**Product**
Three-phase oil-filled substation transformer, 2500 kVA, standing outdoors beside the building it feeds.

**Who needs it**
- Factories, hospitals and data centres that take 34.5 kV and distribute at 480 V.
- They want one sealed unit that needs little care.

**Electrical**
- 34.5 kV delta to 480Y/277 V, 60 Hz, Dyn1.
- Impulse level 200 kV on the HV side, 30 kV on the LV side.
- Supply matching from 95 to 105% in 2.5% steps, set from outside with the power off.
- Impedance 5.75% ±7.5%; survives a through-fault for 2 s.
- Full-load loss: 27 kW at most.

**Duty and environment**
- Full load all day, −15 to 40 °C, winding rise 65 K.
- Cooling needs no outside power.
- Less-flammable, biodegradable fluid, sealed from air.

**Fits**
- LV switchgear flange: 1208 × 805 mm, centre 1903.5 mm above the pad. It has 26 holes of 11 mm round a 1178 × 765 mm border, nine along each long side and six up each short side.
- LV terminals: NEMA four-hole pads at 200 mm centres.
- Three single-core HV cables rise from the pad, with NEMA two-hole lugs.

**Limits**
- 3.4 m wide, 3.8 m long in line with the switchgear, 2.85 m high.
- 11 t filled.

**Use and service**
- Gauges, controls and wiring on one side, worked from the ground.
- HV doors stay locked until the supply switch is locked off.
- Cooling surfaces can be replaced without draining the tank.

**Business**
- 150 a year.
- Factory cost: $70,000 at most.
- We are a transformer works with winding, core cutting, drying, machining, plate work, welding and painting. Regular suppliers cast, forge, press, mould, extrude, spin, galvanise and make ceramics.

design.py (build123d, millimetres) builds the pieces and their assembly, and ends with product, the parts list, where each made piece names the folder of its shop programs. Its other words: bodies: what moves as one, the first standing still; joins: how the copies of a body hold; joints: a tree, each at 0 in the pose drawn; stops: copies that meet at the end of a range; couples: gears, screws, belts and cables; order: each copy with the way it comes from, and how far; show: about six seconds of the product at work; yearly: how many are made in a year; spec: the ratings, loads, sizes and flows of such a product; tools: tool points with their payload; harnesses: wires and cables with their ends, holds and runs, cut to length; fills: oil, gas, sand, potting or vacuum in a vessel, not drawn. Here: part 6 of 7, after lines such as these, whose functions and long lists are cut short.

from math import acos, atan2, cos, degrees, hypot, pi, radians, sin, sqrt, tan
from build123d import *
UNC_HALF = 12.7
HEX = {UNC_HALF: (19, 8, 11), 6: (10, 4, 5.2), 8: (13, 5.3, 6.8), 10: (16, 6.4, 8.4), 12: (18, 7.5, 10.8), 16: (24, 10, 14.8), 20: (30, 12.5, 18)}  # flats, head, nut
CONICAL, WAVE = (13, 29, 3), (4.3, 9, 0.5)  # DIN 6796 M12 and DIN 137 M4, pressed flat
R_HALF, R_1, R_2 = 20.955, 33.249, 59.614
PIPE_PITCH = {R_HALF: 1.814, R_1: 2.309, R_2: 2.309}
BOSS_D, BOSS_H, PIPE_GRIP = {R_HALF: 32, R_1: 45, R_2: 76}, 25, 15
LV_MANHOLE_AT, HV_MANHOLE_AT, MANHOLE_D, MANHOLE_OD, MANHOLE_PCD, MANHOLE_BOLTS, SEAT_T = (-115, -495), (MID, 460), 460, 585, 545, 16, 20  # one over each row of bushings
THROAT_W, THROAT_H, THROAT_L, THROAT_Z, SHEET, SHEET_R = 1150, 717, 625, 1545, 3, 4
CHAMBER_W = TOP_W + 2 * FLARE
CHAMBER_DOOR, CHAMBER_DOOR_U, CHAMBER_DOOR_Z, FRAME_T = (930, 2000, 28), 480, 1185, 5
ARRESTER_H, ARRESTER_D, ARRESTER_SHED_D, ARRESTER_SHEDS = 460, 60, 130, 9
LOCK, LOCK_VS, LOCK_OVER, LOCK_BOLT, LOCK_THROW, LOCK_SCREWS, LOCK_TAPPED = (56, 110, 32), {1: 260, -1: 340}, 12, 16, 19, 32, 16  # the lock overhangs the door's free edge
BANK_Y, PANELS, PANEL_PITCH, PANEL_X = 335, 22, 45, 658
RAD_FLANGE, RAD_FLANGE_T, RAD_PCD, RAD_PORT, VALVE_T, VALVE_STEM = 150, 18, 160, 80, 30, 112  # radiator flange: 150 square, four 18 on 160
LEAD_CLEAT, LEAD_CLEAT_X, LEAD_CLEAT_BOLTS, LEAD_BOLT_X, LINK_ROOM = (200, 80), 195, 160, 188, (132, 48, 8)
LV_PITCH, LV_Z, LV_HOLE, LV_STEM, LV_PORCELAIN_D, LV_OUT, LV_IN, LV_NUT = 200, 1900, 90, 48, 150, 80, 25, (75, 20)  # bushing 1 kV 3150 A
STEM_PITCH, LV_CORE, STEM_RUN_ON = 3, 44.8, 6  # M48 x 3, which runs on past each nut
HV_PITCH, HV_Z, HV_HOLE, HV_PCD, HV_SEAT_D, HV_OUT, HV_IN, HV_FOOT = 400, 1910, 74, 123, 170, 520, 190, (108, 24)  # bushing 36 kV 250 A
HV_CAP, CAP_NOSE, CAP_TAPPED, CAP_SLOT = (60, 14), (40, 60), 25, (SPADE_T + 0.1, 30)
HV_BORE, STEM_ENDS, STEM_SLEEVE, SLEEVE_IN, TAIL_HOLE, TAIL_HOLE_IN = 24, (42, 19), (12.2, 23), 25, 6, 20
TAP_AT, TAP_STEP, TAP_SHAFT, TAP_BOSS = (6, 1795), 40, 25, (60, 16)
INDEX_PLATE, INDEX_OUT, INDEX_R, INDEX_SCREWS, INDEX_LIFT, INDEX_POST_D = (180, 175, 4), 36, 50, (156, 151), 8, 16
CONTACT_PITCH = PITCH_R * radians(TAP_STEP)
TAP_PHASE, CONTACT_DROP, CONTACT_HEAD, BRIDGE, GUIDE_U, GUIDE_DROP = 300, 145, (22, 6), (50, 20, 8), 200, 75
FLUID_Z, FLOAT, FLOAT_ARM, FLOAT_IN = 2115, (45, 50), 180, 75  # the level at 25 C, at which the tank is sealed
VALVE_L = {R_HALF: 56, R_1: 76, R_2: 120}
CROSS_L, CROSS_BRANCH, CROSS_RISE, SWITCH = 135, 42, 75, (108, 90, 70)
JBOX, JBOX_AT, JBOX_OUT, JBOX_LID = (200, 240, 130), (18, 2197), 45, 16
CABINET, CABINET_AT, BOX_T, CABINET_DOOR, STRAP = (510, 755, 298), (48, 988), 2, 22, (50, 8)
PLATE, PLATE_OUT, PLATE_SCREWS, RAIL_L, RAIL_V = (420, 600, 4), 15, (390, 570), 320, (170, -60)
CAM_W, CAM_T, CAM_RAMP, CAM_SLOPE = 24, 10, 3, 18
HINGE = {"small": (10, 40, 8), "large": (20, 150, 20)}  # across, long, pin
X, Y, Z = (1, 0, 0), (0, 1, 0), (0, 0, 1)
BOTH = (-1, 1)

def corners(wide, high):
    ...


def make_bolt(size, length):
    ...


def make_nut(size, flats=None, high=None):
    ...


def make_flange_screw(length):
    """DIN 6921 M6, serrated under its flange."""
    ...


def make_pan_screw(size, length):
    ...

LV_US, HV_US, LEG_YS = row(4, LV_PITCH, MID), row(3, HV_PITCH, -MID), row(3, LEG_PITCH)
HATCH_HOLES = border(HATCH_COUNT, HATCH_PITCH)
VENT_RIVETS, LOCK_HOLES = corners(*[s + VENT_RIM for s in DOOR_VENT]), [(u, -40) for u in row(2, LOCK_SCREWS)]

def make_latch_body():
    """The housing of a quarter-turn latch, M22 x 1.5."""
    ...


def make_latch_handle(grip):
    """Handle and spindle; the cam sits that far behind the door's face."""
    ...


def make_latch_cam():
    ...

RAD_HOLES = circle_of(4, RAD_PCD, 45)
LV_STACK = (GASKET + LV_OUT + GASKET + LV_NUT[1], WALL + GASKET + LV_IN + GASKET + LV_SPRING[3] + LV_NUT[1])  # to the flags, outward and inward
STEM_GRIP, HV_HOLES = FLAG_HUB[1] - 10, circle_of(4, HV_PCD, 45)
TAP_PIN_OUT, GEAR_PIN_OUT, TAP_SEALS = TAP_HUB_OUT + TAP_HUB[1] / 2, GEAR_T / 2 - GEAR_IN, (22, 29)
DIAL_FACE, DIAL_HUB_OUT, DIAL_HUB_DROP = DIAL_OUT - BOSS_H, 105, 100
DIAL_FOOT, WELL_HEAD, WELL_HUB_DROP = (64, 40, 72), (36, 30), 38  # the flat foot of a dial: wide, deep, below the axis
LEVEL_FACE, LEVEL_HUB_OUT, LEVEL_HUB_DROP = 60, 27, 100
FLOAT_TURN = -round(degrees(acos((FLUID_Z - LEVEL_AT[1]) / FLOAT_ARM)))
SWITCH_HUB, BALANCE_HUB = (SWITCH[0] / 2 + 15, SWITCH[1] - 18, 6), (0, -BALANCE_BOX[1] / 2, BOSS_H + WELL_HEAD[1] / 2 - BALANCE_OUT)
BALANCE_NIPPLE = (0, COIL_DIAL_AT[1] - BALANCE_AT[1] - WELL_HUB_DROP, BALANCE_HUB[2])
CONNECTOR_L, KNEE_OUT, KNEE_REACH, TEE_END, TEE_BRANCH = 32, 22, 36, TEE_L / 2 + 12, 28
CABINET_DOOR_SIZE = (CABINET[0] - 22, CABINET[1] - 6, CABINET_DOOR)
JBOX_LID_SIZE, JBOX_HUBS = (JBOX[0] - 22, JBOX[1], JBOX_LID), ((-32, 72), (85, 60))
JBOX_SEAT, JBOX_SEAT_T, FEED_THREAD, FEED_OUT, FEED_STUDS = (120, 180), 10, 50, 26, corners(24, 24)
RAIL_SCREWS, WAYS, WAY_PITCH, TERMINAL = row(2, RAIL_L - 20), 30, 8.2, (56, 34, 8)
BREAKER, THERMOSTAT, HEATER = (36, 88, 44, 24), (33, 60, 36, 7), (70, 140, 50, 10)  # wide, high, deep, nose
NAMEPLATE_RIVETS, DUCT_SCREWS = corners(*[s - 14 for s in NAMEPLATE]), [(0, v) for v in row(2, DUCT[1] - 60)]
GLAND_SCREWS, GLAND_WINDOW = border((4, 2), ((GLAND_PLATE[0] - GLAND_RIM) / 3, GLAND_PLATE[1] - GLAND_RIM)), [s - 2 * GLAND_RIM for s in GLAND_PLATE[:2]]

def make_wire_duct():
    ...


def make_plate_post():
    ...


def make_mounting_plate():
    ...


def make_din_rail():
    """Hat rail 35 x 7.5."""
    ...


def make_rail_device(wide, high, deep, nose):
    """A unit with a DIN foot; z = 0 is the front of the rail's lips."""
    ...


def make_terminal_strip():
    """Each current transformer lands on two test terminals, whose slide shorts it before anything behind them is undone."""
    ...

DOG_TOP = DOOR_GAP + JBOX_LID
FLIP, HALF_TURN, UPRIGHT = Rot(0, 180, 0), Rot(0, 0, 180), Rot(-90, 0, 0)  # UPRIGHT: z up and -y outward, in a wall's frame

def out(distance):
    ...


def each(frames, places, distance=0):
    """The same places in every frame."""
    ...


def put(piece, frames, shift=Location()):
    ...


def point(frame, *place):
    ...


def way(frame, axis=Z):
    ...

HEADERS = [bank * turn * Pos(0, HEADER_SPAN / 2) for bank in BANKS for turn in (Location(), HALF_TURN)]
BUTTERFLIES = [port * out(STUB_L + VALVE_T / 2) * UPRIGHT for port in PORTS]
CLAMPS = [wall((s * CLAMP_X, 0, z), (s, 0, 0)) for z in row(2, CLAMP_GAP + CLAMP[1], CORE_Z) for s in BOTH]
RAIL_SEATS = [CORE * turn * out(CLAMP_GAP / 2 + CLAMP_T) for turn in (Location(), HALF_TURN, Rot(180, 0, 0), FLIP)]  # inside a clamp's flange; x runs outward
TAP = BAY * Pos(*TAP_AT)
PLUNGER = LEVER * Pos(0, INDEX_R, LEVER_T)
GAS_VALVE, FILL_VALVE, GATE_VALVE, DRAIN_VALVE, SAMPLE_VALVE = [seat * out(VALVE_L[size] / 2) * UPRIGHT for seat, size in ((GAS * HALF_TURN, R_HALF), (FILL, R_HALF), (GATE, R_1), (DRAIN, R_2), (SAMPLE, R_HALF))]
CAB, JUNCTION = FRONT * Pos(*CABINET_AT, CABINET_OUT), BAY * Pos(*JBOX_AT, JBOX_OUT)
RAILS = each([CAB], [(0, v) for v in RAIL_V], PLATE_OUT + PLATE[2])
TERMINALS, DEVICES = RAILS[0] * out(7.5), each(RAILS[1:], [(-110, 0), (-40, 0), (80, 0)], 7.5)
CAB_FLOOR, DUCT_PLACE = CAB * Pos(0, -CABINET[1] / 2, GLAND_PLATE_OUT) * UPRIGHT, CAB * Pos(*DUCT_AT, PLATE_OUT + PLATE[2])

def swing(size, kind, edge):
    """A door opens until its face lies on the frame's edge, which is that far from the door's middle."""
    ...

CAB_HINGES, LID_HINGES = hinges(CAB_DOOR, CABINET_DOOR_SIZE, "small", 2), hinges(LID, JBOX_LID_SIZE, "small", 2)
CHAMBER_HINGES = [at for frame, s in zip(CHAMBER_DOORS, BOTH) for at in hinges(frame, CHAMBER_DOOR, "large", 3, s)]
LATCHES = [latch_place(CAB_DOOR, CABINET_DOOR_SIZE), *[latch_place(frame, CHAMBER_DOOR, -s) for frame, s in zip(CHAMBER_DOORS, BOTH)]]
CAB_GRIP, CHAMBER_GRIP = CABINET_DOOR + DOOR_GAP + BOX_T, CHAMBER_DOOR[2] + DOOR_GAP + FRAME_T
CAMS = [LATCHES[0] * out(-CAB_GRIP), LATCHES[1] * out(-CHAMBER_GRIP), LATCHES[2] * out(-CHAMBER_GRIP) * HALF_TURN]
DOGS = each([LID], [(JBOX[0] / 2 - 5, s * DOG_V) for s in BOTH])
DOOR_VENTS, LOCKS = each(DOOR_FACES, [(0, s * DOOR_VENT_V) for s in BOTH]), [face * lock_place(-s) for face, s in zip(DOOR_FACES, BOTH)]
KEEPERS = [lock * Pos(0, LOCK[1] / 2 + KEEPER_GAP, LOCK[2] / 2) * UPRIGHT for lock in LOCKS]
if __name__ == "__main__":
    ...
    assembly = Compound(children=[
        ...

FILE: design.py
        LATCHES[0] * make_latch_body(),  # Cabinet latch-1
        LATCHES[0] * make_latch_handle(CAB_GRIP),  # Cabinet handle-1
        *put(make_nut(22, 27, 6), [latch * out(-skin) for latch, skin in zip(LATCHES, (BOX_T, SHEET, SHEET))], FLIP),  # Latch nut
        *put(make_latch_cam(), CAMS),  # Latch cam
        *put(make_flange_screw(12), CAMS, out(-CAM_T) * FLIP),  # Cam screw
        *put(make_plate_post(), each([CAB], corners(*PLATE_SCREWS), BOX_T)),  # Plate post
        CAB * out(PLATE_OUT) * make_mounting_plate(),  # Mounting plate-1
        *put(make_bolt(6, 12), each([CAB], corners(*PLATE_SCREWS), PLATE_OUT + PLATE[2])),  # Plate screw
        *put(make_din_rail(), RAILS),  # DIN rail
        *put(make_pan_screw(4, 8), each(RAILS, [(u, 0) for u in RAIL_SCREWS], 1)),  # Rail screw
        DUCT_PLACE * make_wire_duct(),  # Wire duct-1
        *put(make_pan_screw(4, 8), each([DUCT_PLACE], DUCT_SCREWS, 1.5)),  # Duct screw
        TERMINALS * make_terminal_strip(),  # Terminal strip-1
        DEVICES[0] * make_rail_device(*BREAKER),  # Breaker-1
        DEVICES[1] * make_rail_device(*THERMOSTAT),  # Thermostat-1
        DEVICES[2] * make_rail_device(*HEATER),  # Heater-1
    ])


# ---------------------------------------------------------------- Product

GREY, ZINC, STEEL, STAINLESS, GREEN = "#b4b9be paint", "zinc steel", "mild steel S235", "stainless steel 304", "#4fb596 plastic"
UP, DOWN, PLUS_X, MINUS_X, PLUS_Y, MINUS_Y = [0, 0, 1], [0, 0, -1], [1, 0, 0], [-1, 0, 0], [0, 1, 0], [0, -1, 0]


def some(name, *numbers):
    return [f"{name}-{k}" for k in numbers]


def span(name, first, last):
    return some(name, *range(first, last + 1))


def made(material, finish, names):
    return {name: {"folder": name.lower().replace(" ", "_"), "material": material, "finish": finish} for name in names.split(", ")}


def standard(size, names):
    return {name: {"bought": size, "finish": "stainless steel"} for name in names.split(", ")}


def unit(what, material, finish, grams, *threads):
    return {"bought": what, "material": material, "finish": finish, "grams": grams, **({"threads": list(threads)} if threads else {})}


def thread(male, size, start, end, pitch=None, axis=Z, at=(0, 0, 0)):
    return {"male": male, "d": size, "pitch": pitch or PIPE_PITCH[size], "from": list(Vector(at) + Vector(axis) * start), "to": list(Vector(at) + Vector(axis) * end)}


def pipe_end(size):
    return thread(True, size, 0, -PIPE_GRIP)


def valve_ends(size):
    half = VALVE_L[size] / 2
    return thread(True, size, half, half + PIPE_GRIP, axis=Y), thread(False, size, -half, PIPE_GRIP - half, axis=Y)


def hub(at, axis=Y):
    return thread(False, 20, 0, 15, 1.5, axis, at)


def pair(what, fixed, moving):
    """A bought unit of two pieces, each (name, material, finish, grams, threads...)."""
    return {name: unit(what, *rest) for name, *rest in (fixed, moving)}


FITTING_END = thread(True, 20, 0, -12, 1.5)
PIECES = {
    **made(STEEL, GREY, "Floor, Base rib, Base end, Rear wall, Front wall, Bay wall, Bay floor, LV lower wall, HV wall, Side stiffener, Side cap, End stiffener, End cap, Rear rib, End rib, Ledge, Ledge cap, Bay post, "
           "Post cap, Bay gusset, Lifting hook, Jack pad, Jack shoe, Jack cheek, Anchor back, Anchor bracket, Small boss, Medium boss, Large boss, Long rim, End rim, Cover, Cover eye, Dome, Dome end, Manhole ring, Manhole lid, Lid handle, "
           "Relief seat, Outrigger pad, Outrigger, Outrigger end, Throat hood, Throat floor, Throat hatch, Throat flange, Chamber rear side, Chamber front side, Chamber roof, Chamber floor, Chamber filler, "
           "Chamber frame, Chamber door, Radiator pad, Radiator stub, Tie angle, Stay pad, Stay bar, Upper stay hook, Lower stay hook, Index post, Board bracket, Junction neck, Junction seat, "
           "Junction shell, Junction end, Junction front, Junction lid, Cabinet strap, Strap foot, HV seat, Upper stiffener, Hook pad, Cover rib, Right chamber door, Door rib, Lock pad, Lock keeper, Keeper pin, "
           "Arrester shelf, Shelf stay, Cable rail, Chamber collar, Junction collar, Side rib, Roof rib, Mullion, Stay cheek, Stay lug"),
    **made(STEEL, "#b3202a paint", "Outrigger stop"),
    **made(STEEL, ZINC, "Radiator flange, Header, Header cover, Header cap, Header tab, Vent boss, Radiator eye, Brace rod, Diagonal rod, Latch cam"),
    **made(STEEL, "steel", "Foot pin, Core foot, Yoke clamp, Clamp rib, Rod post, Lifting lug, Lug gusset, Core lug, Core brace, Brace shim, Lead bracket"),
    **made("steel DC01", ZINC, "Panel half"),
    **made("galvanised steel DX51D", ZINC, "Mounting plate"),
    **made(STAINLESS, GREY, "LV bushing wall, Tap boss"),
    **made(STAINLESS, "stainless steel", "Earth pad, Tap shaft, Index plate, Tap hub, Tap lever, Cabinet shell, Cabinet end, Cabinet front, Drip shield, Cabinet door, Nameplate, Plate post, Cabinet floor, Earth boss, Dog post, Dog, "
           "Cabinet collar, Cabinet flange, Lift stop, Nut plate"),
    **made(STAINLESS, "white paint", "Tag plate"),
    **made("aluminium 5052-H32", "aluminium", "Entry plate, Gland plate"),
    **made("aluminium 5052-H32", "#e3cf2e paint", "Hook sign, Tap sign, Lid sign"),
    **made("plywood", "#26282d paint", "Blanking sheet"),
    **made("rubber NBR", "black rubber", "Manhole gasket, Relief gasket, Radiator gasket, LV wall gasket, LV stem gasket, HV wall gasket, HV cap gasket"),
    **made("vulcanised fibre", "#8a3b2a plastic", "LV wall stop, LV stem stop, LV wall washer, LV washer, HV wall stop, HV cap stop, HV washer, HV cushion"),
    **made("rubber EPDM", "black rubber", "Stay buffer"),
    **made("foam", "black rubber", "Chamber seal, Junction seal, Cabinet seal, Throat gasket, Hatch gasket, Gland gasket"),
    **made("grain-oriented electrical steel", "dark grey steel", "Yoke, Outer leg, Middle leg"),
    **made("copper winding", "copper", "LV winding, HV winding"),
    **made("insulation winding", "#b98d55 plastic", "LV former, LV duct mat, Inner duct mat, Barrier, Outer duct mat, HV end ring, Tap gap ring, Rod sleeve, Stem sleeve, Yoke band"),
    **made("laminated pressboard", "#b98d55 plastic", "Foot pad, Clamp liner, Core stop, Duct strip, Phase barrier, Neutral rest, Yoke packer"),
    **made("densified wood", "beech", "Coil block, Pressure ring, Lead arm, Lead rail, Line post, Tap post, Face wedge, Edge wedge, Bar cleat, Bar cleat cap, Riser cleat, Riser spacer, Riser cleat cap, Lead cleat, Lead cleat cap"),
    **made("copper ETP", "copper", "Near lead, Middle lead, Far lead, Neutral lead, Star lead, Finish lead, Short bar, Long bar, LV stem, LV flag, HV stem, Tap contact, Tap bridge"),
    **made("laminated busbar copper", "copper", "LV link"),
    **made("copper ETP", "tin", "Earth bar, HV spade, Neutral strap"),
    **made("brass C360", "brass", "LV stem nut, HV cap, Seal bush"),
    **made("aluminium 6061-T6", "aluminium", "HV clamp"),
    **made("porcelain", "#8d949b plastic", "LV porcelain, LV inner porcelain, HV porcelain"),
    **made("phenolic laminate", "#6b4226 plastic", "Tap pinion, Tap rack, Tap board, Guide spacer, Guide pin, Cleat pillar, Short pillar"),
    **made("spring steel", "steel", "Bridge spring"),
    **standard("ISO7045 M4x8", "Rail screw, Duct screw"),
    **standard("ISO7045 M4x12", "Dog screw"),
    **standard("ISO7045 M5x12", "Gland screw, Bush screw"),
    "Clinch nut": {"bought": "CLINCH M5", "material": "hardened stainless steel A286", "finish": "stainless steel"},  # the type for stainless sheet
    **standard("RIVET 3x3", "Nameplate rivet"),
    **standard("RIVET 5x4.5", "Vent rivet"),
    **standard("ISO4017 M6x12", "Plate screw, Entry bolt"),
    **standard("ISO4017 M6x16", "Index screw"),
    **standard("ISO4017 M8x12", "Cabinet bolt"),
    **standard("ISO4017 M8x25", "Lock screw"),
    **standard("ISO4017 M10x20", "Hatch bolt"),
    **standard("ISO4017 M10x30", "Relief bolt"),
    **standard("ISO4017 M10x40", "Blanking bolt"),
    **standard("ISO4017 M10x100", "Riser bolt"),
    **standard("ISO4017 M12x20", "Stay bolt, Outrigger bolt"),
    **standard("ISO4017 M12x30", "Screen bolt, Manhole bolt"),
    **standard("ISO4017 M12x40", "Board bolt, Brace bolt"),
    **standard("ISO4017 M12x50", "Tie bolt"),
    **standard("ISO4017 M16x60", "Brace screw"),
    **standard("ISO4017 M20x40", "Foot bolt"),
    **standard("ISO4032 M6", "Stop nut"),
    **standard("ISO4032 M10", "Blanking nut, HV clamp nut"),
    **standard("ISO4032 M12", "Tie nut, Stay nut, Board nut, Shelf nut, Brace nut"),
    **{name: {"bought": "ISO4032 M12", "material": "brass", "finish": "brass"} for name in ("Contact nut", "Lug nut", "HV terminal nut")},
    **standard("ISO4032 M16", "Radiator nut"),
    **standard("ISO4032 M20", "Yoke nut, Tie rod nut"),
    **standard("ISO4035 M20x1.5", "Conduit nut, Gland nut"),
    **standard("DIN137 M4", "Dog washer"),
    **standard("ISO7089 M10", "Blanking washer, Riser washer"),
    **standard("ISO7089 M12", "Earth washer, Stay washer, Board washer"),
    **standard("ISO7089 M16", "Radiator washer"),
    **standard("ROD M10x70", "HV stud"),
    **standard("ROD M12x170", "Upper stay rod"),
    **standard("ROD M12x1450", "Lower stay rod"),
    **standard("ROD M16x70", "Radiator stud"),
    **standard("ROD M20x320", "Yoke stud"),
    **standard("ROD M20x1650", "Tie rod"),
    "Stop screw": {"bought": "ISO4762 M6x10", "finish": "blackened steel"},
    "Cross pin": unit("slotted spring pin 8 x 50, heavy type", "stainless spring steel 301", "stainless steel", 12),
    "Post bolt": unit("glass-epoxy hexagon bolt M10 x 80, fully threaded", "G10 laminate", "#c9c27a plastic", 16, thread(True, 10, 0, -80, 1.5)),
    "Post nut": unit("glass-epoxy hexagon nut M10", "G10 laminate", "#c9c27a plastic", 3, thread(False, 10, 0, HEX[10][2], 1.5)),
    **dict.fromkeys(("Strap washer", "Earth bar washer"), unit("conical spring washer 13 x 29 x 3, drawn flat", "spring steel", ZINC, 12)),
    **{name: unit(f"hexagon bolt M12 x {long} with captive conical spring washer", "stainless steel", "stainless steel", round(28 + 0.75 * long), thread(True, 12, 0, CONICAL[2] - long, 1.75))
       for name, long in (("Jumper bolt", 30), ("Bar bolt", 35), ("Link bolt", 50), ("Lead arm bolt", 55), ("Pinch bolt", 60), ("Neutral bolt", 70), ("Lead rail bolt", 70), ("Cleat bolt", 110))},
    **dict.fromkeys(("Lead frame nut", "Cleat nut", "Jumper nut", "Arrester nut"), unit("hexagon nut M12 with captive conical spring washer", "stainless steel", "stainless steel", 28, thread(False, 12, CONICAL[2], CONICAL[2] + HEX[12][2], 1.75))),
    "LV disc spring": unit("non-magnetic disc spring 100 x 49 x 4, 7 free and 5 fitted, 18 kN", "stainless steel", "stainless steel", 185),
    "HV spring pack": unit("pack of five disc springs 40 x 14.3 x 2, 15.25 free and 12.5 fitted, 3.5 kN", "spring steel", "steel", 86),
    "Shaft seal": {"bought": "ORING 20x3"},
    "Bush seal": {"bought": "ORING 30x3"},
    "Strap bolt": unit("hexagon bolt 1/2-13 x 1", "stainless steel", "stainless steel", 42, thread(True, UNC_HALF, 0, -25.4, 25.4 / 13)),
    "Earth bolt": unit("hexagon bolt 1/2-13 x 5/8", "stainless steel", "stainless steel", 35, thread(True, UNC_HALF, 0, -16, 25.4 / 13)),
    "Hatch nut": unit("square weld nut DIN 928 M10", "steel", GREY, 13, thread(False, 10, 0, 8, 1.5)),
    **{name: unit(f"serrated flange screw M6 x {long}", "stainless steel", "stainless steel", 6, thread(True, 6, 0, -long, 1)) for name, long in (("Earth screw", 10), ("Cam screw", 12))},
    "Brace washer": unit("thick washer DIN 7349, 17 x 40 x 6", "steel", "steel", 48),
    "Latch nut": unit("lock nut M22x1.5", "steel", ZINC, 12, thread(False, 22, 0, 6, 1.5)),
    **pair("pressure relief device 69 kPa with signal flag", ("Relief device", "aluminium", GREY, 7000), ("Relief flag", "aluminium", "#e8d24a paint", 60)),
    **pair("sprung indexing plunger M12, pin 8, with padlock hole", ("Plunger body", "stainless steel", "stainless steel", 30, thread(True, 12, 0, -24, 1.75)), ("Plunger pin", "stainless steel", "stainless steel", 80)),
    "Breather": unit("drain breather R 1/2", "stainless steel", "stainless steel", 150, pipe_end(R_HALF)),
    **dict.fromkeys(("Vent plug", "Sample plug"), unit("hexagon plug R 1/2", "brass", "brass", 80, pipe_end(R_HALF))),
    "Fill plug": unit("steel hexagon plug R 1/2", "steel", ZINC, 75, pipe_end(R_HALF)),
    "Filter plug": unit("hexagon plug R 1", "steel", ZINC, 180, pipe_end(R_1)),
    "Drain plug": unit("hexagon plug R 2", "steel", ZINC, 600, pipe_end(R_2)),
    **pair("weld-on radiator butterfly valve DN80", ("Butterfly body", "steel", GREY, 4300, *[thread(False, 16, -VALVE_T / 2, VALVE_T / 2, 2, Y, (u, 0, v)) for u, v in RAD_HOLES]), ("Butterfly disc", "steel", GREY, 400)),
    **pair("ball valve R 1/2", ("Gas valve", "brass", "brass", 200, *valve_ends(R_HALF)), ("Gas valve lever", "steel", "#e0a326 plastic", 60)),
    **pair("oil sampling ball valve R 1/2", ("Sample valve", "brass", "brass", 200, *valve_ends(R_HALF)), ("Sample valve lever", "steel", "#e0a326 plastic", 60)),
    **pair("filling ball valve R 1/2", ("Fill valve", "brass", "brass", 200, *valve_ends(R_HALF)), ("Fill valve lever", "steel", "#e0a326 plastic", 60)),
    **pair("ball valve R 2", ("Drain valve", "brass", "brass", 1900, *valve_ends(R_2)), ("Drain valve lever", "steel", "#e0a326 plastic", 550)),
    **pair("gate valve R 1", ("Filter valve", "brass", "brass", 560, *valve_ends(R_1)), ("Filter valve wheel", "brass", "brass", 120)),

    "Thermometer": unit("dial thermometer 0 to 160 C with well and alarm contact", "aluminium", GREY, 1600, pipe_end(R_HALF), hub((0, -DIAL_HUB_DROP, DIAL_HUB_OUT))),
    "Winding thermometer": unit("dial thermometer 0 to 180 C with alarm contact and thermal image well for 5 A", "aluminium", GREY, 1900, pipe_end(R_HALF), hub((0, -DIAL_HUB_DROP, DIAL_HUB_OUT)),
                                hub((0, -WELL_HUB_DROP, WELL_HEAD[1] / 2))),
    "Pressure gauge": unit("pressure-vacuum gauge -70 to 70 kPa", "stainless steel", "stainless steel", 500, pipe_end(R_HALF)),
    "Pressure switch": unit("pressure-vacuum switch with changeover contact", "aluminium", GREY, 900, thread(True, R_HALF, 0, -PIPE_GRIP, axis=Y), hub(SWITCH_HUB, MINUS_X)),
    "Gas manifold": unit("gauge tee R 1/2 with bleeder", "steel", GREY, 550, pipe_end(R_HALF), thread(False, R_HALF, CROSS_L, CROSS_L - PIPE_GRIP),
                         thread(False, R_HALF, CROSS_RISE, CROSS_RISE - PIPE_GRIP, axis=Y, at=(0, 0, CROSS_BRANCH))),
    "Level gauge": unit("magnetic liquid level gauge R 2 with alarm contact", "aluminium", GREY, 1100, pipe_end(R_2), hub((0, -LEVEL_HUB_DROP, LEVEL_HUB_OUT)),
                        thread(False, 6, -8, 8, 1, way(Rot(0, 0, FLOAT_TURN), Y), (0, 0, -FLOAT_IN))),
    "Level float": unit("hollow float 45 x 50 on an arm M6", "stainless steel", "stainless steel", 60, thread(True, 6, -8, 12, 1, Y)),
    "Balance box": unit("calibrating resistor in a box with a union M20", "steel", GREY, 950, hub(BALANCE_HUB), thread(True, 20, 0, 12, 1.5, Y, BALANCE_NIPPLE)),
    "Thermometer guard": unit("vinyl cap 140", "PVC", GREEN, 50),
    "Level guard": unit("vinyl cap 100 x 14", "PVC", GREEN, 30),
    "Gauge guard": unit("vinyl cap 100 x 55", "PVC", GREEN, 55),
    "Connector": unit("liquid-tight conduit gland M20, straight", "zinc", GREY, 70, FITTING_END),
    "Slant connector": unit("liquid-tight conduit gland M20, 45 degrees", "zinc", GREY, 95, FITTING_END),
    "Elbow": unit("liquid-tight conduit gland M20, 90 degrees", "zinc", GREY, 120, FITTING_END),
    "Conduit tee": unit("conduit tee body M20 on a weld foot", "steel", GREY, 500, hub((0, -TEE_END, 0)), hub((0, TEE_END, 0), MINUS_Y), hub((-TEE_BRANCH, 0, 0), X)),
    "Conduit clip": unit("conduit clip 22 on a weld plate", "stainless steel", "stainless steel", 55),
    "Twin clip": unit("two conduit clips 22 on one weld plate", "stainless steel", "stainless steel", 80),
    **pair("weld-on lift-off hinge 20 x 150", ("Chamber hinge post", "steel", GREY, 260), ("Chamber hinge leaf", "steel", GREY, 170)),
    **pair("stainless weld-on lift-off hinge 10 x 40", ("Cabinet hinge post", "stainless steel", "stainless steel", 20), ("Cabinet hinge leaf", "stainless steel", "stainless steel", 10)),
    **pair("weld-on lift-off hinge 10 x 40", ("Lid hinge post", "steel", GREY, 18), ("Lid hinge leaf", "steel", GREY, 10)),
    **pair("trapped-key door interlock with door-shut catch, bolt 16", ("Interlock", "brass", "brass", 900, *[thread(False, 8, 0, LOCK_TAPPED, 1.25, at=at) for at in LOCK_HOLES]),
           ("Interlock bolt", "stainless steel", "stainless steel", 170)),
    "Door vent": unit("louvre plate 270 x 190 with insect screen", "steel", GREY, 620),
    "Arrester": unit("metal oxide surge arrester 36 kV, 29 kV MCOV, 10 kA", "silicone", "#7f868c plastic", 4200, thread(True, 12, 0, -32, 1.75), thread(True, 12, ARRESTER_H, ARRESTER_H + 25, 1.75)),
    "Supply gland": unit("cable gland M20 for 6 to 12", "brass", "nickel", 40, thread(True, 20, 0, -15, 1.5)),
    "Wire duct": unit("slotted wire duct 25 x 40 with cover", "PVC", "#9a9a94 plastic", 110),
    **{name: piece for box, grip in (("Cabinet", CAB_GRIP), ("Chamber", CHAMBER_GRIP)) for name, piece in pair(
        f"padlockable quarter-turn L handle, grip {grip}", (f"{box} latch", "stainless steel", "stainless steel", 90, thread(True, 22, 0, -16, 1.5)),
        (f"{box} handle", "stainless steel", "stainless steel", 260, thread(False, 6, 0.5 - grip - CAM_T, 5 - grip, 1))).items()},
    "Current transformer": unit("window current transformer 3000:5 A, bar 120 x 10", "epoxy", "#7a3b22 plastic", 1100),
    "Feedthrough": unit("oil-tight feedthrough, 4 studs 600 V 20 A, with seal", "epoxy", "#7a3b22 plastic", 260, thread(True, FEED_THREAD, 0, -JBOX_SEAT_T, 1.5)),
    "DIN rail": unit("DIN rail 35 x 7.5", "steel", ZINC, 110),
    "Terminal strip": unit("30 rail terminals 6 mm2, with a shorting slide on test ways 8 and 9 and one on 25 and 26; ways 3, 4, 9, 17, 21, 26 and 27 earth to the rail", "PA6", "#9a9a94 plastic", 420),
    "Breaker": unit("circuit breaker 2-pole 120 V 6 A", "PA6", "white plastic", 240),
    "Thermostat": unit("cabinet thermostat 120 V", "PA6", "#c9c9c4 plastic", 40),
    "Heater": unit("double-insulated self-limiting cabinet heater 120 V 100 W with thermal fuse", "PA6", "black plastic", 500),
}
for name, threads in {
    "HV seat": [thread(False, 10, 0, SEAT_T, 1.5, at=at) for at in HV_HOLES],
    "LV stem": [thread(True, LV_STEM, s * (stack + STEM_GRIP - 3), s * (stack - LV_NUT[1] - STEM_RUN_ON), STEM_PITCH) for s, stack in zip((1, -1), LV_STACK)],
    "LV stem nut": [thread(False, LV_STEM, 0, LV_NUT[1], STEM_PITCH)],
    "LV flag": [thread(False, LV_STEM, 0, STEM_GRIP, STEM_PITCH)],
    "HV stem": [thread(True, 12, -HV_IN - STEM_ENDS[0], -HV_IN, 1.75), thread(True, 12, HV_OUT + STEM_ENDS[1], HV_OUT, 1.75)],
    "HV cap": [thread(False, 12, 0, CAP_TAPPED - 4, 1.75)],
}.items():
    PIECES[name]["threads"] = threads


def join(how, base, *others):
    """Each of the other copies to one."""
    return [[other, base, how] for other in others]


def paired(how, first, second):
    """Two lists of copies; where the first is longer, as many of it go to each of the second."""
    return [[copy, second[k * len(second) // len(first)], how] for k, copy in enumerate(first)]


def bank_copies(bank, name, count):
    return span(name, bank * count + 1, (bank + 1) * count)


def bank_joins(bank):
    """Panel halves are seam and spot welded, the rest is arc welded. Each level rod is welded to every panel."""
    halves, headers, rods = bank_copies(bank, "Panel half", 2 * PANELS), bank_copies(bank, "Header", 2), bank_copies(bank, "Brace rod", 6)
    diagonals = bank_copies(bank, "Diagonal rod", 4)
    return [*paired("weld", halves[:PANELS], halves[PANELS:]), *join("weld", headers[0], *halves), *join("weld", headers[1], *halves),
            *[j for rod, sheet in zip(rods, (0, 0, 1, 0, 1, 0)) for j in join("weld", rod, *halves[sheet * PANELS:][:PANELS])],  # each bead joins both sheets, and is listed with one
            *[[diagonal, rods[k + k // 2 + end], "weld"] for k, diagonal in enumerate(diagonals) for end in (0, 1)]]


ON_REAR = [*some("Side stiffener", 1, 2), *some("Hook pad", 1, 2), *some("Jack pad", 1, 2), *span("Radiator pad", 1, 4), "Stay pad-1", "Stay lug-1"]
ON_FRONT = ["Side stiffener-3", *some("Jack pad", 3, 4), *some("Bay gusset", 1, 2), "Large boss-1", "Small boss-5", "Earth pad-4", *span("Strap foot", 1, 4), "Conduit clip-2", "Twin clip-3"]
ON_BAY = ["Bay post-1", *some("Hook pad", 3, 4), *some("Small boss", 1, 2, 3, 6), "Medium boss-1", "Large boss-2", "Tap boss-1", *span("Index post", 1, 4), "Junction neck-1",
          *some("Conduit tee", 1, 2), *some("Conduit clip", 1, 3, 4, 5, 6, 7), *some("Twin clip", 1, 2)]
CHAMBER_SIDES, CORE_LEGS = ["Chamber rear side-1", "Chamber front side-1"], ["Outer leg-1", "Middle leg-1", "Outer leg-2"]
CHAMBER_PANS, BOX_ENDS = ["Chamber door-1", "Right chamber door-1"], {"Junction": some("Junction end", 1, 2), "Cabinet": ["Cabinet floor-1", "Cabinet end-1"]}
PHASE_LEADS, FINISH_LEADS, STAR_LEADS = ["Near lead-1", "Middle lead-1", "Far lead-1"], span("Finish lead", 1, 3), span("Star lead", 1, 3)
THERMOMETERS, CAB_FITTINGS = ["Thermometer-1", "Winding thermometer-1"], ["Elbow-1", *span("Slant connector", 4, 6), "Elbow-2"]
JOINS = [
    *join("weld", "Floor-1", "Rear wall-1", "Front wall-1", "LV lower wall-1", "HV wall-1", *span("Base rib", 1, 3), "Base end-1", *span("Foot pin", 1, 4), *span("Anchor back", 1, 4), *some("Earth pad", 1, 2)),
    *join("weld", "LV lower wall-1", "Rear wall-1", "Front wall-1", "LV bushing wall-1", "End stiffener-1", "End rib-1"),
    *join("weld", "LV bushing wall-1", "Rear wall-1", "Bay wall-1", "Bay floor-1", "End rim-1", "Ledge-1", "Throat hood-1", "Throat floor-1", "Earth pad-6"),
    *join("weld", "HV wall-1", "Rear wall-1", "Front wall-1", "Bay wall-1", "Bay floor-1", "End rim-2", "End stiffener-2", "End rib-2", *span("HV seat", 1, 3), *CHAMBER_SIDES, "Chamber filler-1", "Chamber roof-1",
          "Upper stiffener-1", "Earth pad-5"),
    *join("weld", "Rear wall-1", *ON_REAR, *span("Rear rib", 1, 3), "Long rim-2"),
    *join("weld", "Front wall-1", *ON_FRONT, "Bay floor-1"), *paired("weld", span("Strap foot", 1, 4), some("Cabinet strap", 1, 2)),
    *join("weld", "Bay wall-1", *ON_BAY, "Bay floor-1", "Long rim-1", *some("Board bracket", 1, 2), "Lead bracket-1"),
    *join("weld", "Bay floor-1", *some("Bay gusset", 1, 2)),
    *paired("weld", span("Side cap", 1, 6), span("Side stiffener", 1, 3)),
    *paired("weld", span("End cap", 1, 6), [*some("End stiffener", 1, 2), "Upper stiffener-1"]),
    *paired("weld", span("Lifting hook", 1, 4), span("Hook pad", 1, 4)), *paired("weld", span("Lifting hook", 1, 4), some("Long rim", 2, 1)),
    *join("weld", "Ledge-1", *some("Ledge cap", 1, 2)),
    *join("weld", "Stay bar-1", *some("Stay cheek", 1, 2)), ["Post cap-1", "Bay post-1", "weld"], *join("weld", "Junction seat-1", "Junction neck-1", "Junction shell-1"),
    *paired("weld", span("Jack shoe", 1, 4), span("Jack pad", 1, 4)),
    *paired("weld", span("Jack cheek", 1, 8), span("Jack pad", 1, 4)),
    *paired("weld", span("Jack cheek", 1, 8), span("Jack shoe", 1, 4)),
    *paired("weld", span("Anchor bracket", 1, 4), span("Anchor back", 1, 4)),
    *paired("weld", span("Radiator stub", 1, 4), span("Radiator pad", 1, 4)),
    *paired("weld", span("Butterfly body", 1, 4), span("Radiator stub", 1, 4)),
    *join("weld", "Cover-1", *some("Long rim", 1, 2), *some("End rim", 1, 2), *span("Cover eye", 1, 4), "Dome-1", *some("Dome end", 1, 2), "Manhole ring-2", "Relief seat-1", *span("Outrigger pad", 1, 4), *some("Cover rib", 1, 2)),
    *join("weld", "Dome-1", *some("Dome end", 1, 2), "Manhole ring-1"),
    *paired("weld", some("Outrigger end", 1, 2), some("Outrigger", 1, 2)), *paired("weld", span("Lid handle", 1, 4), some("Manhole lid", 1, 2)),
    *join("weld", "Throat floor-1", "Throat hood-1", "Throat flange-1", "Small boss-4", *span("Hatch nut", 1, len(HATCH_HOLES))), ["Throat flange-1", "Throat hood-1", "weld"],
    *[j for side in CHAMBER_SIDES for j in join("weld", side, "Chamber roof-1", "Chamber floor-1", "Chamber frame-1", "Arrester shelf-1", "Cable rail-1")], *paired("weld", some("Earth boss", 2, 3), CHAMBER_SIDES),
    *join("weld", "Chamber frame-1", "Chamber roof-1", "Chamber floor-1", *span("Chamber hinge post", 1, 6), *some("Lock keeper", 1, 2)),
    *join("weld", "Chamber filler-1", "Chamber front side-1", "Chamber floor-1", "Floor-1"), ["Chamber floor-1", "Base end-1", "weld"],
    *join("weld", "Chamber frame-1", *span("Chamber collar", 1, 4), "Mullion-1"), *paired("glue", some("Chamber seal", 1, 2), CHAMBER_PANS), *paired("weld", some("Keeper pin", 1, 2), some("Lock keeper", 1, 2)),
    *paired("weld", some("Side rib", 1, 2), CHAMBER_SIDES), *join("weld", "Chamber roof-1", *some("Roof rib", 1, 2)), *join("weld", "Shelf stay-1", "HV wall-1", "Arrester shelf-1"),
    *[j for lot in (span("Chamber hinge leaf", 1, 6), some("Door rib", 1, 2), some("Lock pad", 1, 2), some("Earth boss", 5, 6)) for j in paired("weld", lot, CHAMBER_PANS)],
    *paired("stake", span("Vent rivet", 1, 16), CHAMBER_PANS),  # riveted, so that no vent comes off from outside
    *[j for half, names in (("Header", ("Header cover", "Radiator flange", "Header cap")), ("Header cover", ("Radiator flange", "Header cap", "Header tab", "Vent boss")))
      for name in names for j in paired("weld", span(name, 1, 4), span(half, 1, 4))], *paired("weld", some("Radiator eye", 1, 2), some("Header cover", 1, 3)),
    *bank_joins(0), *bank_joins(1),
    *paired("glue", some("Current transformer", 1, 2), ["Short bar-1", "Long bar-1"]),
    *paired("glue", span("Foot pad", 1, 3), span("Core foot", 1, 3)), *paired("glue", span("Clamp liner", 1, 4), span("Yoke clamp", 1, 4)), *paired("glue", span("Core stop", 1, 4), some("Clamp liner", 1, 3)),
    *paired("glue", some("Yoke packer", 1, 2), some("Bar cleat", 1, 2)), *paired("glue", span("Yoke band", 1, 4), some("Yoke", 1, 2)),  # the resin of the bands cures in the drying oven
    *paired("glue", span("Coil block", 1, 24), span("Pressure ring", 1, 6)),  # glue only tacks the insulation in place; studs and tie rods clamp it
    *[j for outer, inner in (("LV winding", "LV former"), ("LV duct mat", "LV winding"), ("Inner duct mat", "LV winding"), ("Barrier", "Inner duct mat"), ("Outer duct mat", "Barrier"), ("Tap gap ring", "Outer duct mat"))
      for j in paired("glue", span(outer, 1, 3), span(inner, 1, 3))],  # the epoxy on the paper bonds each coil as it is pressed and baked
    *paired("glue", span("Face wedge", 1, 6), CORE_LEGS), *paired("glue", span("Edge wedge", 1, 6), CORE_LEGS),
    *paired("weld", some("Core lug", 1, 3, 2, 4), ["LV bushing wall-1", "HV wall-1"]),
    *[j for lot in (span("Outer duct mat", 1, 3), span("Duct strip", 1, 6)) for first in (1, 4) for j in paired("glue", lot, span("HV winding", first, first + 2))],
    *paired("glue", span("Duct strip", 1, 6), some("Phase barrier", 1, 2, 2, 3, 3, 4)),
    *[j for lot in (span("Clamp rib", 1, 24), span("Rod post", 1, 8)) for j in paired("weld", lot, span("Yoke clamp", 1, 4))], *join("glue", "Bar cleat cap-2", *some("Cleat pillar", 1, 2), "Short pillar-1"),
    *[j for name in ("Lifting lug", "Lug gusset") for j in paired("weld", span(name, 1, 4), some("Yoke clamp", 3, 4))],
    *join("glue", "Neutral rest-1", *some("Yoke clamp", 3, 4)), *paired("glue", span("Rod sleeve", 1, 4), some("Yoke clamp", 1, 2)), *paired("glue", span("Stem sleeve", 1, 3), span("HV stem", 1, 3)),
    *paired("glue", span("HV end ring", 1, 6), span("HV winding", 1, 6)), *paired("glue", span("Pressure ring", 1, 6), span("HV end ring", 1, 6)),
    *paired("weld", FINISH_LEADS + STAR_LEADS, 2 * span("LV winding", 1, 3)),
    *paired("solder", PHASE_LEADS, FINISH_LEADS), ["Neutral lead-1", "Star lead-1", "solder"],
    ["Short bar-1", "Middle lead-1", "solder"], ["Long bar-1", "Far lead-1", "solder"], *join("solder", "Long bar-2", *STAR_LEADS),  # brazed by torch
    *paired("solder", span("LV stem nut", 1, 4), span("LV stem", 1, 4)), *paired("solder", span("HV cap", 1, 3), span("HV stem", 1, 3)),  # so that no fluid creeps out along the threads
    *paired("solder", span("HV spade", 1, 3), span("HV cap", 1, 3)), *paired("glue", span("HV cushion", 1, 6), span("HV clamp", 1, 6)),
    *join("glue", "LV bushing wall-1", *span("LV wall stop", 1, 4)), *paired("glue", span("LV stem stop", 1, 4), span("LV stem nut", 1, 4)),  # tacked on, to stay centred while the bushing is drawn up
    *paired("glue", span("HV wall stop", 1, 3), span("HV seat", 1, 3)), *paired("glue", span("HV cap stop", 1, 3), span("HV cap", 1, 3)),
    *paired("clamp", span("LV flag", 1, 8), 2 * span("LV stem", 1, 4)),
    ["Tap lever-1", "Tap hub-1", "weld"], *join("press", "Tap shaft-1", *some("Cross pin", 1, 2)),
    *paired("glue", [*some("Thermometer guard", 1, 2), "Level guard-1", "Gauge guard-1"], [*THERMOMETERS, "Level gauge-1", "Pressure gauge-1"]),  # taped on
    *[j for box, ends in BOX_ENDS.items() for j in (*join("weld", f"{box} shell-1", *ends, f"{box} front-1"), *join("weld", f"{box} front-1", *ends, *some(f"{box} collar", 1, 2)))],
    *join("weld", "Junction front-1", *some("Lid hinge post", 1, 2), *some("Dog post", 1, 2)), *join("weld", "Junction lid-1", *some("Lid hinge leaf", 1, 2)),
    *join("weld", "Cabinet front-1", *some("Cabinet hinge post", 1, 2)), *join("weld", "Cabinet door-1", *some("Cabinet hinge leaf", 1, 2), "Earth boss-4", "Lift stop-1"),
    *join("weld", "Cabinet shell-1", *span("Plate post", 1, 4), "Earth pad-3", *some("Earth boss", 1, 7)), ["Drip shield-1", "Cabinet end-1", "weld"], *paired("weld", some("Cabinet flange", 1, 2), BOX_ENDS["Cabinet"]),
    *join("press", "Cabinet floor-1", *span("Clinch nut", 1, len(GLAND_SCREWS))),
    *paired("glue", span("Hook sign", 1, 4), span("Hook pad", 1, 4)), *join("glue", "Bay wall-1", *some("Tap sign", 1, 2)),
    *join("glue", "Cabinet door-1", "Tag plate-1", "Cabinet seal-1"), *join("glue", "Junction lid-1", "Lid sign-1", "Junction seal-1"),
    ["Terminal strip-1", "DIN rail-1", "snap"], *join("snap", "DIN rail-2", "Breaker-1", "Thermostat-1", "Heater-1"),
]

BODIES, JOINTS, STOPS = {"tank": ["Floor-1"]}, [], []


def moves(name, copies, frame, limits, stops=(), on="tank", kind="hinge", axis=Z, **more):
    """A body with its joint, and the two copies that meet at both ends of its range."""
    BODIES[name] = copies
    JOINTS.append({"name": name, "type": kind, "on": on, "moves": name, "at": point(frame), "axis": way(frame, axis), **({"range": list(limits)} if limits else {}), **more})
    STOPS.extend({"joint": name, "at": at, "between": list(stops)} for at in (limits if stops else ()))


def quarter_turn(name, moving, fixed, frame, *carried, **more):
    moves(name, [moving, *carried], frame, (0, 90), (moving, fixed), holds_by=[moving, fixed], **more)


def hung(name, copies, leaves, frame, angle, stop, after, axis=DOWN):
    """A door: the first copy is its pan, which opens as far as the stop."""
    moves(name, copies + leaves, frame, (0, angle), axis=axis, after=after, holds_by="hand", lifts_off=True)
    STOPS.append({"joint": name, "at": angle, "between": [copies[0], stop]})


moves("tap handle", ["Tap shaft-1", "Tap hub-1", "Tap lever-1", "Tap pinion-1", "Plunger body-1", *some("Cross pin", 1, 2), *some("Shaft seal", 1, 2)], TAP, (-2 * TAP_STEP, 2 * TAP_STEP),
      after={"index pin": INDEX_LIFT}, holds_by=["Plunger pin-1", "Index plate-1"])
STOPS.extend({"joint": "tap handle", "at": s * 2 * TAP_STEP, "between": ["Tap hub-1", screw]} for s, screw in zip(BOTH, some("Stop screw", 2, 1)))
moves("index pin", ["Plunger pin-1"], PLUNGER, (0, INDEX_LIFT), ("Plunger pin-1", "Plunger body-1"), on="tap handle", kind="slide", holds_by=["Plunger pin-1", "Plunger body-1"])
moves("tap rack", ["Tap rack-1", *span("Tap bridge", 1, 3), *span("Bridge spring", 1, 3)], TAP * Pos(0, -GUIDE_DROP, GEAR_PIN_OUT), (-2 * CONTACT_PITCH, 2 * CONTACT_PITCH), kind="slide", axis=X)  # the handle's stops end its stroke
hung("cabinet door", ["Cabinet door-1", "Lift stop-1", "Cabinet seal-1", "Nameplate-1", "Tag plate-1", "Cabinet latch-1", "Latch nut-1", "Earth boss-4", "Earth screw-4", *span("Nameplate rivet", 1, 4)], some("Cabinet hinge leaf", 1, 2), CAB_HINGES[0],
     swing(CABINET_DOOR_SIZE, "small", CABINET[0] / 2), "Cabinet front-1", {"cabinet handle": 90})
quarter_turn("cabinet handle", "Cabinet handle-1", "Cabinet latch-1", LATCHES[0], "Latch cam-1", "Cam screw-1", on="cabinet door")
hung("junction lid", ["Junction lid-1", "Junction seal-1", "Lid sign-1"], some("Lid hinge leaf", 1, 2), LID_HINGES[0], swing(JBOX_LID_SIZE, "small", JBOX[0] / 2), "Junction front-1", {"lid clamp 1": 180, "lid clamp 2": 180})
for k in (1, 2):
    moves(f"lid clamp {k}", [f"Dog-{k}"], DOGS[k - 1] * out(DOG_TOP), None, holds_by=[f"Dog-{k}", f"Dog screw-{k}"])
    hung(f"chamber door {k}", [CHAMBER_PANS[k - 1], *[f"{name}-{k}" for name in ("Chamber seal", "Chamber latch", "Door rib", "Lock pad", "Interlock")], f"Latch nut-{k + 1}", f"Earth boss-{k + 4}", f"Earth screw-{k + 4}",
                               *[copy for name, count in (("Door vent", 2), ("Vent rivet", 8), ("Lock screw", 2)) for copy in bank_copies(k - 1, name, count)]],
         bank_copies(k - 1, "Chamber hinge leaf", 3), CHAMBER_HINGES[3 * k - 3], swing(CHAMBER_DOOR, "large", CHAMBER_W / 2 - CHAMBER_DOOR_U), "Chamber frame-1",
         {f"chamber handle {k}": 90, f"interlock {k}": -LOCK_THROW}, (DOWN, UP)[k - 1])
    lock = [f"Interlock bolt-{k}", f"Interlock-{k}"]
    moves(f"interlock {k}", lock[:1], LOCKS[k - 1] * out(LOCK[2] / 2), (-LOCK_THROW, 0), lock, on=f"chamber door {k}", kind="slide", axis=Y, holds_by=lock)
    quarter_turn(f"chamber handle {k}", f"Chamber handle-{k}", f"Chamber latch-{k}", LATCHES[k], f"Latch cam-{k + 1}", f"Cam screw-{k + 1}", on=f"chamber door {k}")
for k, frame in enumerate(BUTTERFLIES, 1):
    quarter_turn(f"radiator valve {k}", f"Butterfly disc-{k}", f"Butterfly body-{k}", frame)
for name, frame in (("Gas valve", GAS_VALVE), ("Fill valve", FILL_VALVE), ("Drain valve", DRAIN_VALVE), ("Sample valve", SAMPLE_VALVE)):
    quarter_turn(name.lower(), f"{name} lever-1", f"{name}-1", frame)
moves("filter valve", ["Filter valve wheel-1"], GATE_VALVE, None, holds_by=["Filter valve wheel-1", "Filter valve-1"])  # the gate inside stops the wheel after some four turns


def step(source, travel, *copies):
    return {"put": list(copies), "from": source, "travel": travel}


def steps(source, travel, *lots):
    """One step for each copy or list of copies."""
    return [step(source, travel, *([lot] if isinstance(lot, str) else lot)) for lot in lots]


def led(copies, *path):
    """A step along several straight moves, from the place outward."""
    return {"put": [copies] if isinstance(copies, str) else copies, "path": [list(move) for move in path]}


def group(name, first, *others):
    return {"group": name, "steps": [{"put": [first] if isinstance(first, str) else first}, *others]}


def panel_groups(bank):
    halves = bank_copies(bank, "Panel half", 2 * PANELS)
    return [group(f"panel {bank * PANELS + k + 1}", halves[k], step(MINUS_X, 30, halves[PANELS + k])) for k in range(PANELS)]


def bank_group(bank):
    """The panels are welded to both headers from inside, before the covers go on."""
    of = lambda name, count: bank_copies(bank, name, count)
    panels, rods, diagonals = [f"@panel {bank * PANELS + k + 1}" for k in range(PANELS)], of("Brace rod", 6), of("Diagonal rod", 4)
    return group(f"bank {bank + 1}", of("Header", 2)[1], *steps(UP, 1600, *panels),
                 *steps(UP, 200, of("Header", 2)[0], of("Header cover", 2)[0], [of("Header tab", 2)[0], of("Vent boss", 2)[0], f"Radiator eye-{bank + 1}"]),
                 *steps(DOWN, 200, of("Header cover", 2)[1], [of("Header tab", 2)[1], of("Vent boss", 2)[1]]),
                 step(PLUS_X, 100, *of("Header cap", 2)), step(MINUS_X, 100, *of("Radiator flange", 2)), *steps(MINUS_Y, 100, rods[:3], diagonals[:2]), *steps(PLUS_Y, 100, rods[3:], diagonals[2:]),
                 step(UP, 100, of("Vent plug", 2)[0]), step(DOWN, 100, of("Vent plug", 2)[1]))


def clamp_group(k):
    """The two upper clamps also carry the lifting lugs."""
    side = way(CLAMPS[k])
    lugs = [step(side, 100, *bank_copies(k - 2, "Lug gusset", 2)), step(UP, 100, *bank_copies(k - 2, "Lifting lug", 2))] if k > 1 else []
    return group(f"clamp {k + 1}", f"Yoke clamp-{k + 1}", step(side, 100, *bank_copies(k, "Rod post", 2)), *lugs, step(side, 100, *bank_copies(k, "Clamp rib", 6)))


def wound(*copies):
    return [{"put": [copy], "in_place": "wound"} for copy in copies]


def coil_group(k):
    """Each layer is wound tight on the one before, so nothing has to be slid over it. The upper pressure ring is threaded over the cranked leads."""
    return group(f"coil {k}", f"LV former-{k}", step(PLUS_X, 100, f"Star lead-{k}"), *wound(f"LV winding-{k}", f"LV duct mat-{k}"), step(PLUS_X, 150, f"Finish lead-{k}"),
                 *wound(f"Inner duct mat-{k}", f"Barrier-{k}", f"Outer duct mat-{k}", f"Tap gap ring-{k}", *some("HV winding", k, k + 3), *some("HV end ring", k, k + 3)),
                 step(MINUS_Y, 50, f"Duct strip-{2 * k - 1}"), step(PLUS_Y, 50, f"Duct strip-{2 * k}"), led(f"Pressure ring-{k + 3}", (90, 0, 0), (0, 0, 320)))


def latch_steps(box, k, cam, source, *way_out):
    """The handle goes in from outside; nut, cam and screw follow from behind the door."""
    behind = [-100 * v for v in source]
    return [step(source, 100, f"{box} latch-{k}", f"{box} handle-{k}"), *[led(f"{name}-{cam}", behind, *way_out) for name in ("Latch nut", "Latch cam", "Cam screw")]]  # fitted with the door open


def lowered(name, kind, source):
    """A door is set onto the pins of its hinges."""
    return led(f"@{name}", (0, 0, HINGE[kind][2] + 1), [300 * v for v in source])


def box_steps(box):
    return [step(DOWN, 50, BOX_ENDS[box][0]), step(UP, 50, BOX_ENDS[box][1]), *steps(MINUS_X, 50, f"{box} front-1", *some(f"{box} collar", 1, 2))]


def by_door(name, lots, *moves):
    """Led in through a chamber door; the lots belong to three places in a row, and the middle one goes round the mullion first."""
    first, middle, last = [some(name, *lot) for lot in lots]
    return [led(middle, *moves, (HV_PITCH / 2 + 50, 0, 0), (0, 1400, 0)), led(first + last, *moves, (0, 1400, 0))]


def lead_frame_steps(k):
    """Two arms and their rail."""
    outward, inward = way(RAIL_SEATS[k], (400, 0, 0)), way(RAIL_SEATS[k], (0, 0, 75))
    of = lambda name, lot=0: bank_copies(k + len(RAIL_SEATS) * lot, name, 2)
    return [led(of("Lead arm"), outward), led(f"Lead rail-{k + 1}", outward),
            led(of("Lead arm bolt") + of("Lead rail bolt"), inward, outward), led(of("Lead frame nut") + of("Lead frame nut", 1), [-v for v in inward], outward)]


def radiator_nut_steps(name):
    """Each is led off its stud, clear of the header, and out between tank and panels."""
    above = [way(header, (*at, 0))[2] > 0 for header in HEADERS for at in RAD_HOLES]
    return [led([copy for copy, up in zip(span(name, 1, 16), above) if up == (s > 0)], (35, 0, 0), (0, 0, s * 25), (0, -1400, 0)) for s in BOTH]


LIFT = (0, 0, 1000)
ORDER = [
    # Tank, throat and chamber
    {"put": ["Floor-1"]},
    step(DOWN, 150, *span("Base rib", 1, 3)), step(PLUS_Y, 50, "Base end-1"),
    *steps(UP, 2400, span("Foot pin", 1, 4), ["Rear wall-1", "Front wall-1"], "Bay floor-1", "Bay wall-1"),
    *steps(MINUS_Y, 200, "LV lower wall-1", "LV bushing wall-1", ["End stiffener-1", "Ledge-1", "Earth pad-6"], [*some("End cap", 1, 2), *some("Ledge cap", 1, 2), "End rib-1"]),
    *steps(PLUS_Y, 200, "HV wall-1", ["End stiffener-2", "Upper stiffener-1", *span("HV seat", 1, 3), "Chamber filler-1", "Earth pad-5"], [*span("End cap", 3, 6), "End rib-2", *span("HV stud", 1, 12)]),
    *steps(UP, 900, [*some("Board bracket", 1, 2), "Lead bracket-1", *span("Core lug", 1, 4)], some("Long rim", 1, 2), some("End rim", 1, 2)),
    *steps(PLUS_X, 300, [*ON_REAR, *some("Anchor back", 1, 2), "Earth pad-1"], [*span("Side cap", 1, 4), *span("Rear rib", 1, 3), *some("Jack shoe", 1, 2), *some("Anchor bracket", 1, 2), *span("Radiator stub", 1, 4)],
           [*span("Jack cheek", 1, 4), *some("Lifting hook", 1, 2)], *[[f"Butterfly body-{k}", f"Butterfly disc-{k}"] for k in range(1, 5)]),
    *steps(MINUS_X, 600, [*ON_FRONT, *ON_BAY, *some("Anchor back", 3, 4), "Earth pad-2"], [*some("Side cap", 5, 6), *some("Jack shoe", 3, 4), *some("Anchor bracket", 3, 4), *some("Cabinet strap", 1, 2), "Post cap-1", "Junction seat-1"],
           [*span("Jack cheek", 5, 8), *some("Lifting hook", 3, 4)]),
    group("junction box", "Junction shell-1", *box_steps("Junction"), step(MINUS_X, 50, *some("Lid hinge post", 1, 2), *some("Dog post", 1, 2))), step(MINUS_X, 200, "@junction box"),
    group("throat floor", "Throat floor-1", step(UP, 40, *span("Hatch nut", 1, len(HATCH_HOLES)))), *steps(MINUS_Y, 700, "@throat floor", "Throat hood-1", "Throat flange-1"), step(DOWN, 100, "Small boss-4"),
    group("chamber roof", "Chamber roof-1", step(DOWN, 60, *some("Roof rib", 1, 2))), group("chamber frame", "Chamber frame-1", step(MINUS_Y, 60, "Mullion-1")),
    *steps(PLUS_Y, 1300, [*CHAMBER_SIDES, "Shelf stay-1"], ["Chamber floor-1", "Arrester shelf-1", "Cable rail-1"], ["Earth bar-1", *some("Side rib", 1, 2)], some("Earth boss", 2, 3), "@chamber roof", "@chamber frame",
           [*span("Chamber hinge post", 1, 6), *some("Lock keeper", 1, 2), *some("Chamber collar", 1, 3)], some("Chamber collar", 2, 4)),
    *[step(way(keeper), 40, f"Keeper pin-{k}") for k, keeper in enumerate(KEEPERS, 1)],
    *[group(f"chamber door {k}", CHAMBER_PANS[k - 1], step((PLUS_X, MINUS_X)[k - 1], 50, *bank_copies(k - 1, "Chamber hinge leaf", 3)),
            *steps(MINUS_Y, 50, [f"Door rib-{k}", f"Lock pad-{k}", f"Earth boss-{k + 4}"], f"Chamber seal-{k}")) for k in (1, 2)],

    # Tap changer
    group("tap shaft", "Tap shaft-1", step(PLUS_X, 100, "Tap pinion-1"), step(PLUS_Y, 80, "Cross pin-2")), group("seal bush", "Seal bush-1", step(PLUS_X, 30, "Bush seal-1")),
    led("@tap shaft", (180, 0, 0), LIFT), *steps(MINUS_X, 100, some("Shaft seal", 1, 2), "@seal bush", some("Bush screw", 1, 2)),
    group("tap rack", "Tap rack-1", *steps(PLUS_X, 50, span("Bridge spring", 1, 3), span("Tap bridge", 1, 3))),
    group("tap board", "Tap board-1", *steps(MINUS_X, 100, [*span("Tap contact", 1, 18), *some("Guide spacer", 1, 2)], "@tap rack", some("Guide pin", 1, 2)), *steps(PLUS_X, 60, span("Contact nut", 1, 20), span("Lug nut", 1, 18))),
    led("@tap board", (150, 0, 0), LIFT), *[led(span(name, 1, 4), (60, 0, 0), LIFT) for name in ("Board washer", "Board bolt")], led(span("Board nut", 1, 4), (-25, 0, 0), LIFT),
    group("tap handle", "Tap hub-1", step(MINUS_X, 50, "Tap lever-1")),
    group("index plate", "Index plate-1", step(MINUS_X, 30, *some("Stop screw", 1, 2)), step(PLUS_X, 30, *some("Stop nut", 1, 2))),
    *steps(MINUS_X, 150, "@index plate", span("Index screw", 1, 4), "@tap handle", ["Plunger body-1", "Plunger pin-1"]), step(MINUS_Y, 80, "Cross pin-1"),

    # Core and coils
    *[coil_group(k) for k in (1, 2, 3)],
    *[clamp_group(k) for k in range(len(CLAMPS))],
    group("core and coils", "Yoke-1", step(UP, 300, *CORE_LEGS), *wound(*some("Yoke band", 1, 2)), *steps(MINUS_X, 100, "Clamp liner-1", "@clamp 1"),
          *steps(PLUS_X, 400, some("Core stop", 1, 2), "Clamp liner-2", "@clamp 2", span("Yoke stud", 1, 4), span("Yoke nut", 5, 8)),
          step(MINUS_X, 100, *span("Yoke nut", 1, 4)), *steps(DOWN, 100, span("Foot pad", 1, 3), span("Core foot", 1, 3)),
          *[led(bank_copies(k, "Foot bolt", 3), (0, 0, 50), (s * 300, 0, 0)) for k, s in enumerate(BOTH)],
          *steps(UP, 1500, span("Coil block", 1, 12), span("Pressure ring", 1, 3), "@coil 1", "@coil 2", "@coil 3", span("Phase barrier", 1, 4), [*span("Face wedge", 1, 6), *span("Edge wedge", 1, 6)],
                 span("Coil block", 13, 24), "Yoke-2"),  # the upper yoke is laced in sheet by sheet
          *wound(*some("Yoke band", 3, 4)), step(PLUS_Y, 1500, "Long bar-2"), step(UP, 300, *some("Clamp liner", 3, 4)), *steps(PLUS_Y, 1500, "@clamp 3", "@clamp 4"),
          step(UP, 400, *some("Core stop", 3, 4)), *steps(PLUS_X, 400, span("Yoke stud", 5, 8), span("Yoke nut", 13, 16)), step(MINUS_X, 100, *span("Yoke nut", 9, 12)),
          step(MINUS_X, 200, *some("Rod sleeve", 1, 2)), step(PLUS_X, 200, *some("Rod sleeve", 3, 4)),
          *steps(UP, 1500, span("Tie rod", 1, 4), span("Tie rod nut", 5, 8)), step(DOWN, 80, *span("Tie rod nut", 1, 4)),
          *steps(UP, 200, "Neutral lead-1", PHASE_LEADS, ["Short bar-1", "Long bar-1"]),  # the last brazing on the bars; cleats and current transformers follow
          step(MINUS_Y, 400, "Neutral rest-1"), led("Lead cleat-1", (LV_US[3] - LV_PITCH / 2 - LEAD_CLEAT_X, 0, 0), (0, 0, 300)),
          step(PLUS_X, 150, "Lead cleat cap-1"), *steps(UP, 200, some("Riser washer", 7, 8), some("Riser bolt", 7, 8)),
          led(some("Yoke packer", 1, 2), (0, 0, 15), (-500, 0, 0)), step(MINUS_X, 700, *some("Bar cleat", 1, 2)), *steps(UP, 200, some("Bar cleat cap", 1, 2), span("Cleat bolt", 1, 6)),
          *[led(lot, (0, 0, -30), (x, 0, 0)) for lot, x in ((span("Cleat nut", 1, 4), -300), (some("Cleat nut", 5, 6), 300))], step(MINUS_Y, 400, *some("Current transformer", 1, 2)),
          step(PLUS_Y, 1500, "Riser cleat-1", "Riser spacer-1"), *steps(PLUS_X, 100, "Riser cleat cap-1", span("Riser washer", 1, 6), span("Riser bolt", 1, 6)),
          *[s for k in range(len(RAIL_SEATS)) for s in lead_frame_steps(k)],
          step(DOWN, 1900, *some("Line post", 1, 2), *some("Tap post", 1, 2)), *steps(PLUS_X, 100, some("Lead rail", 5, 6, 8), span("Post bolt", 1, 10)), *steps(MINUS_X, 100, "Lead rail-7", span("Post bolt", 11, 16)),
          *[led(span("Post nut", first, last), (x, 0, 0), (0, y, 0)) for first, last, x, y in ((1, 5, -20, -200), (6, 10, -20, 200), (11, 13, 20, 200), (14, 16, 20, -200))],
          step(UP, 50, *some("Cleat pillar", 1, 2), "Short pillar-1")),
    step(UP, 2400, "@core and coils"),
    *steps(UP, 700, *[span(name, 1, 4) for name in ("Brace shim", "Core brace", "Brace bolt", "Brace washer", "Brace screw")]),
    *[led(bank_copies(k, "Brace nut", 2), (0, 0, -20), (s * 60, 0, 0), LIFT) for k, s in enumerate(BOTH)],

    # Bushings
    *steps(MINUS_Y, 800, span("LV wall gasket", 1, 4) + span("LV wall stop", 1, 4), span("LV porcelain", 1, 4)),
    *[group(f"LV stem {k}", f"LV stem-{k}", step(MINUS_Y, 100, f"LV stem nut-{k}"), step(PLUS_Y, 250, f"LV stem gasket-{k}", f"LV stem stop-{k}")) for k in range(1, 5)],
    *steps(MINUS_Y, 800, *[f"@LV stem {k}" for k in range(1, 5)]),
    *[led(lot, (0, LV_STACK[1] + STEM_GRIP, 0), LIFT) for lot in (*[span(name, 1, 4) for name in ("LV wall washer", "LV inner porcelain", "LV washer", "LV disc spring")], span("LV stem nut", 5, 8))],
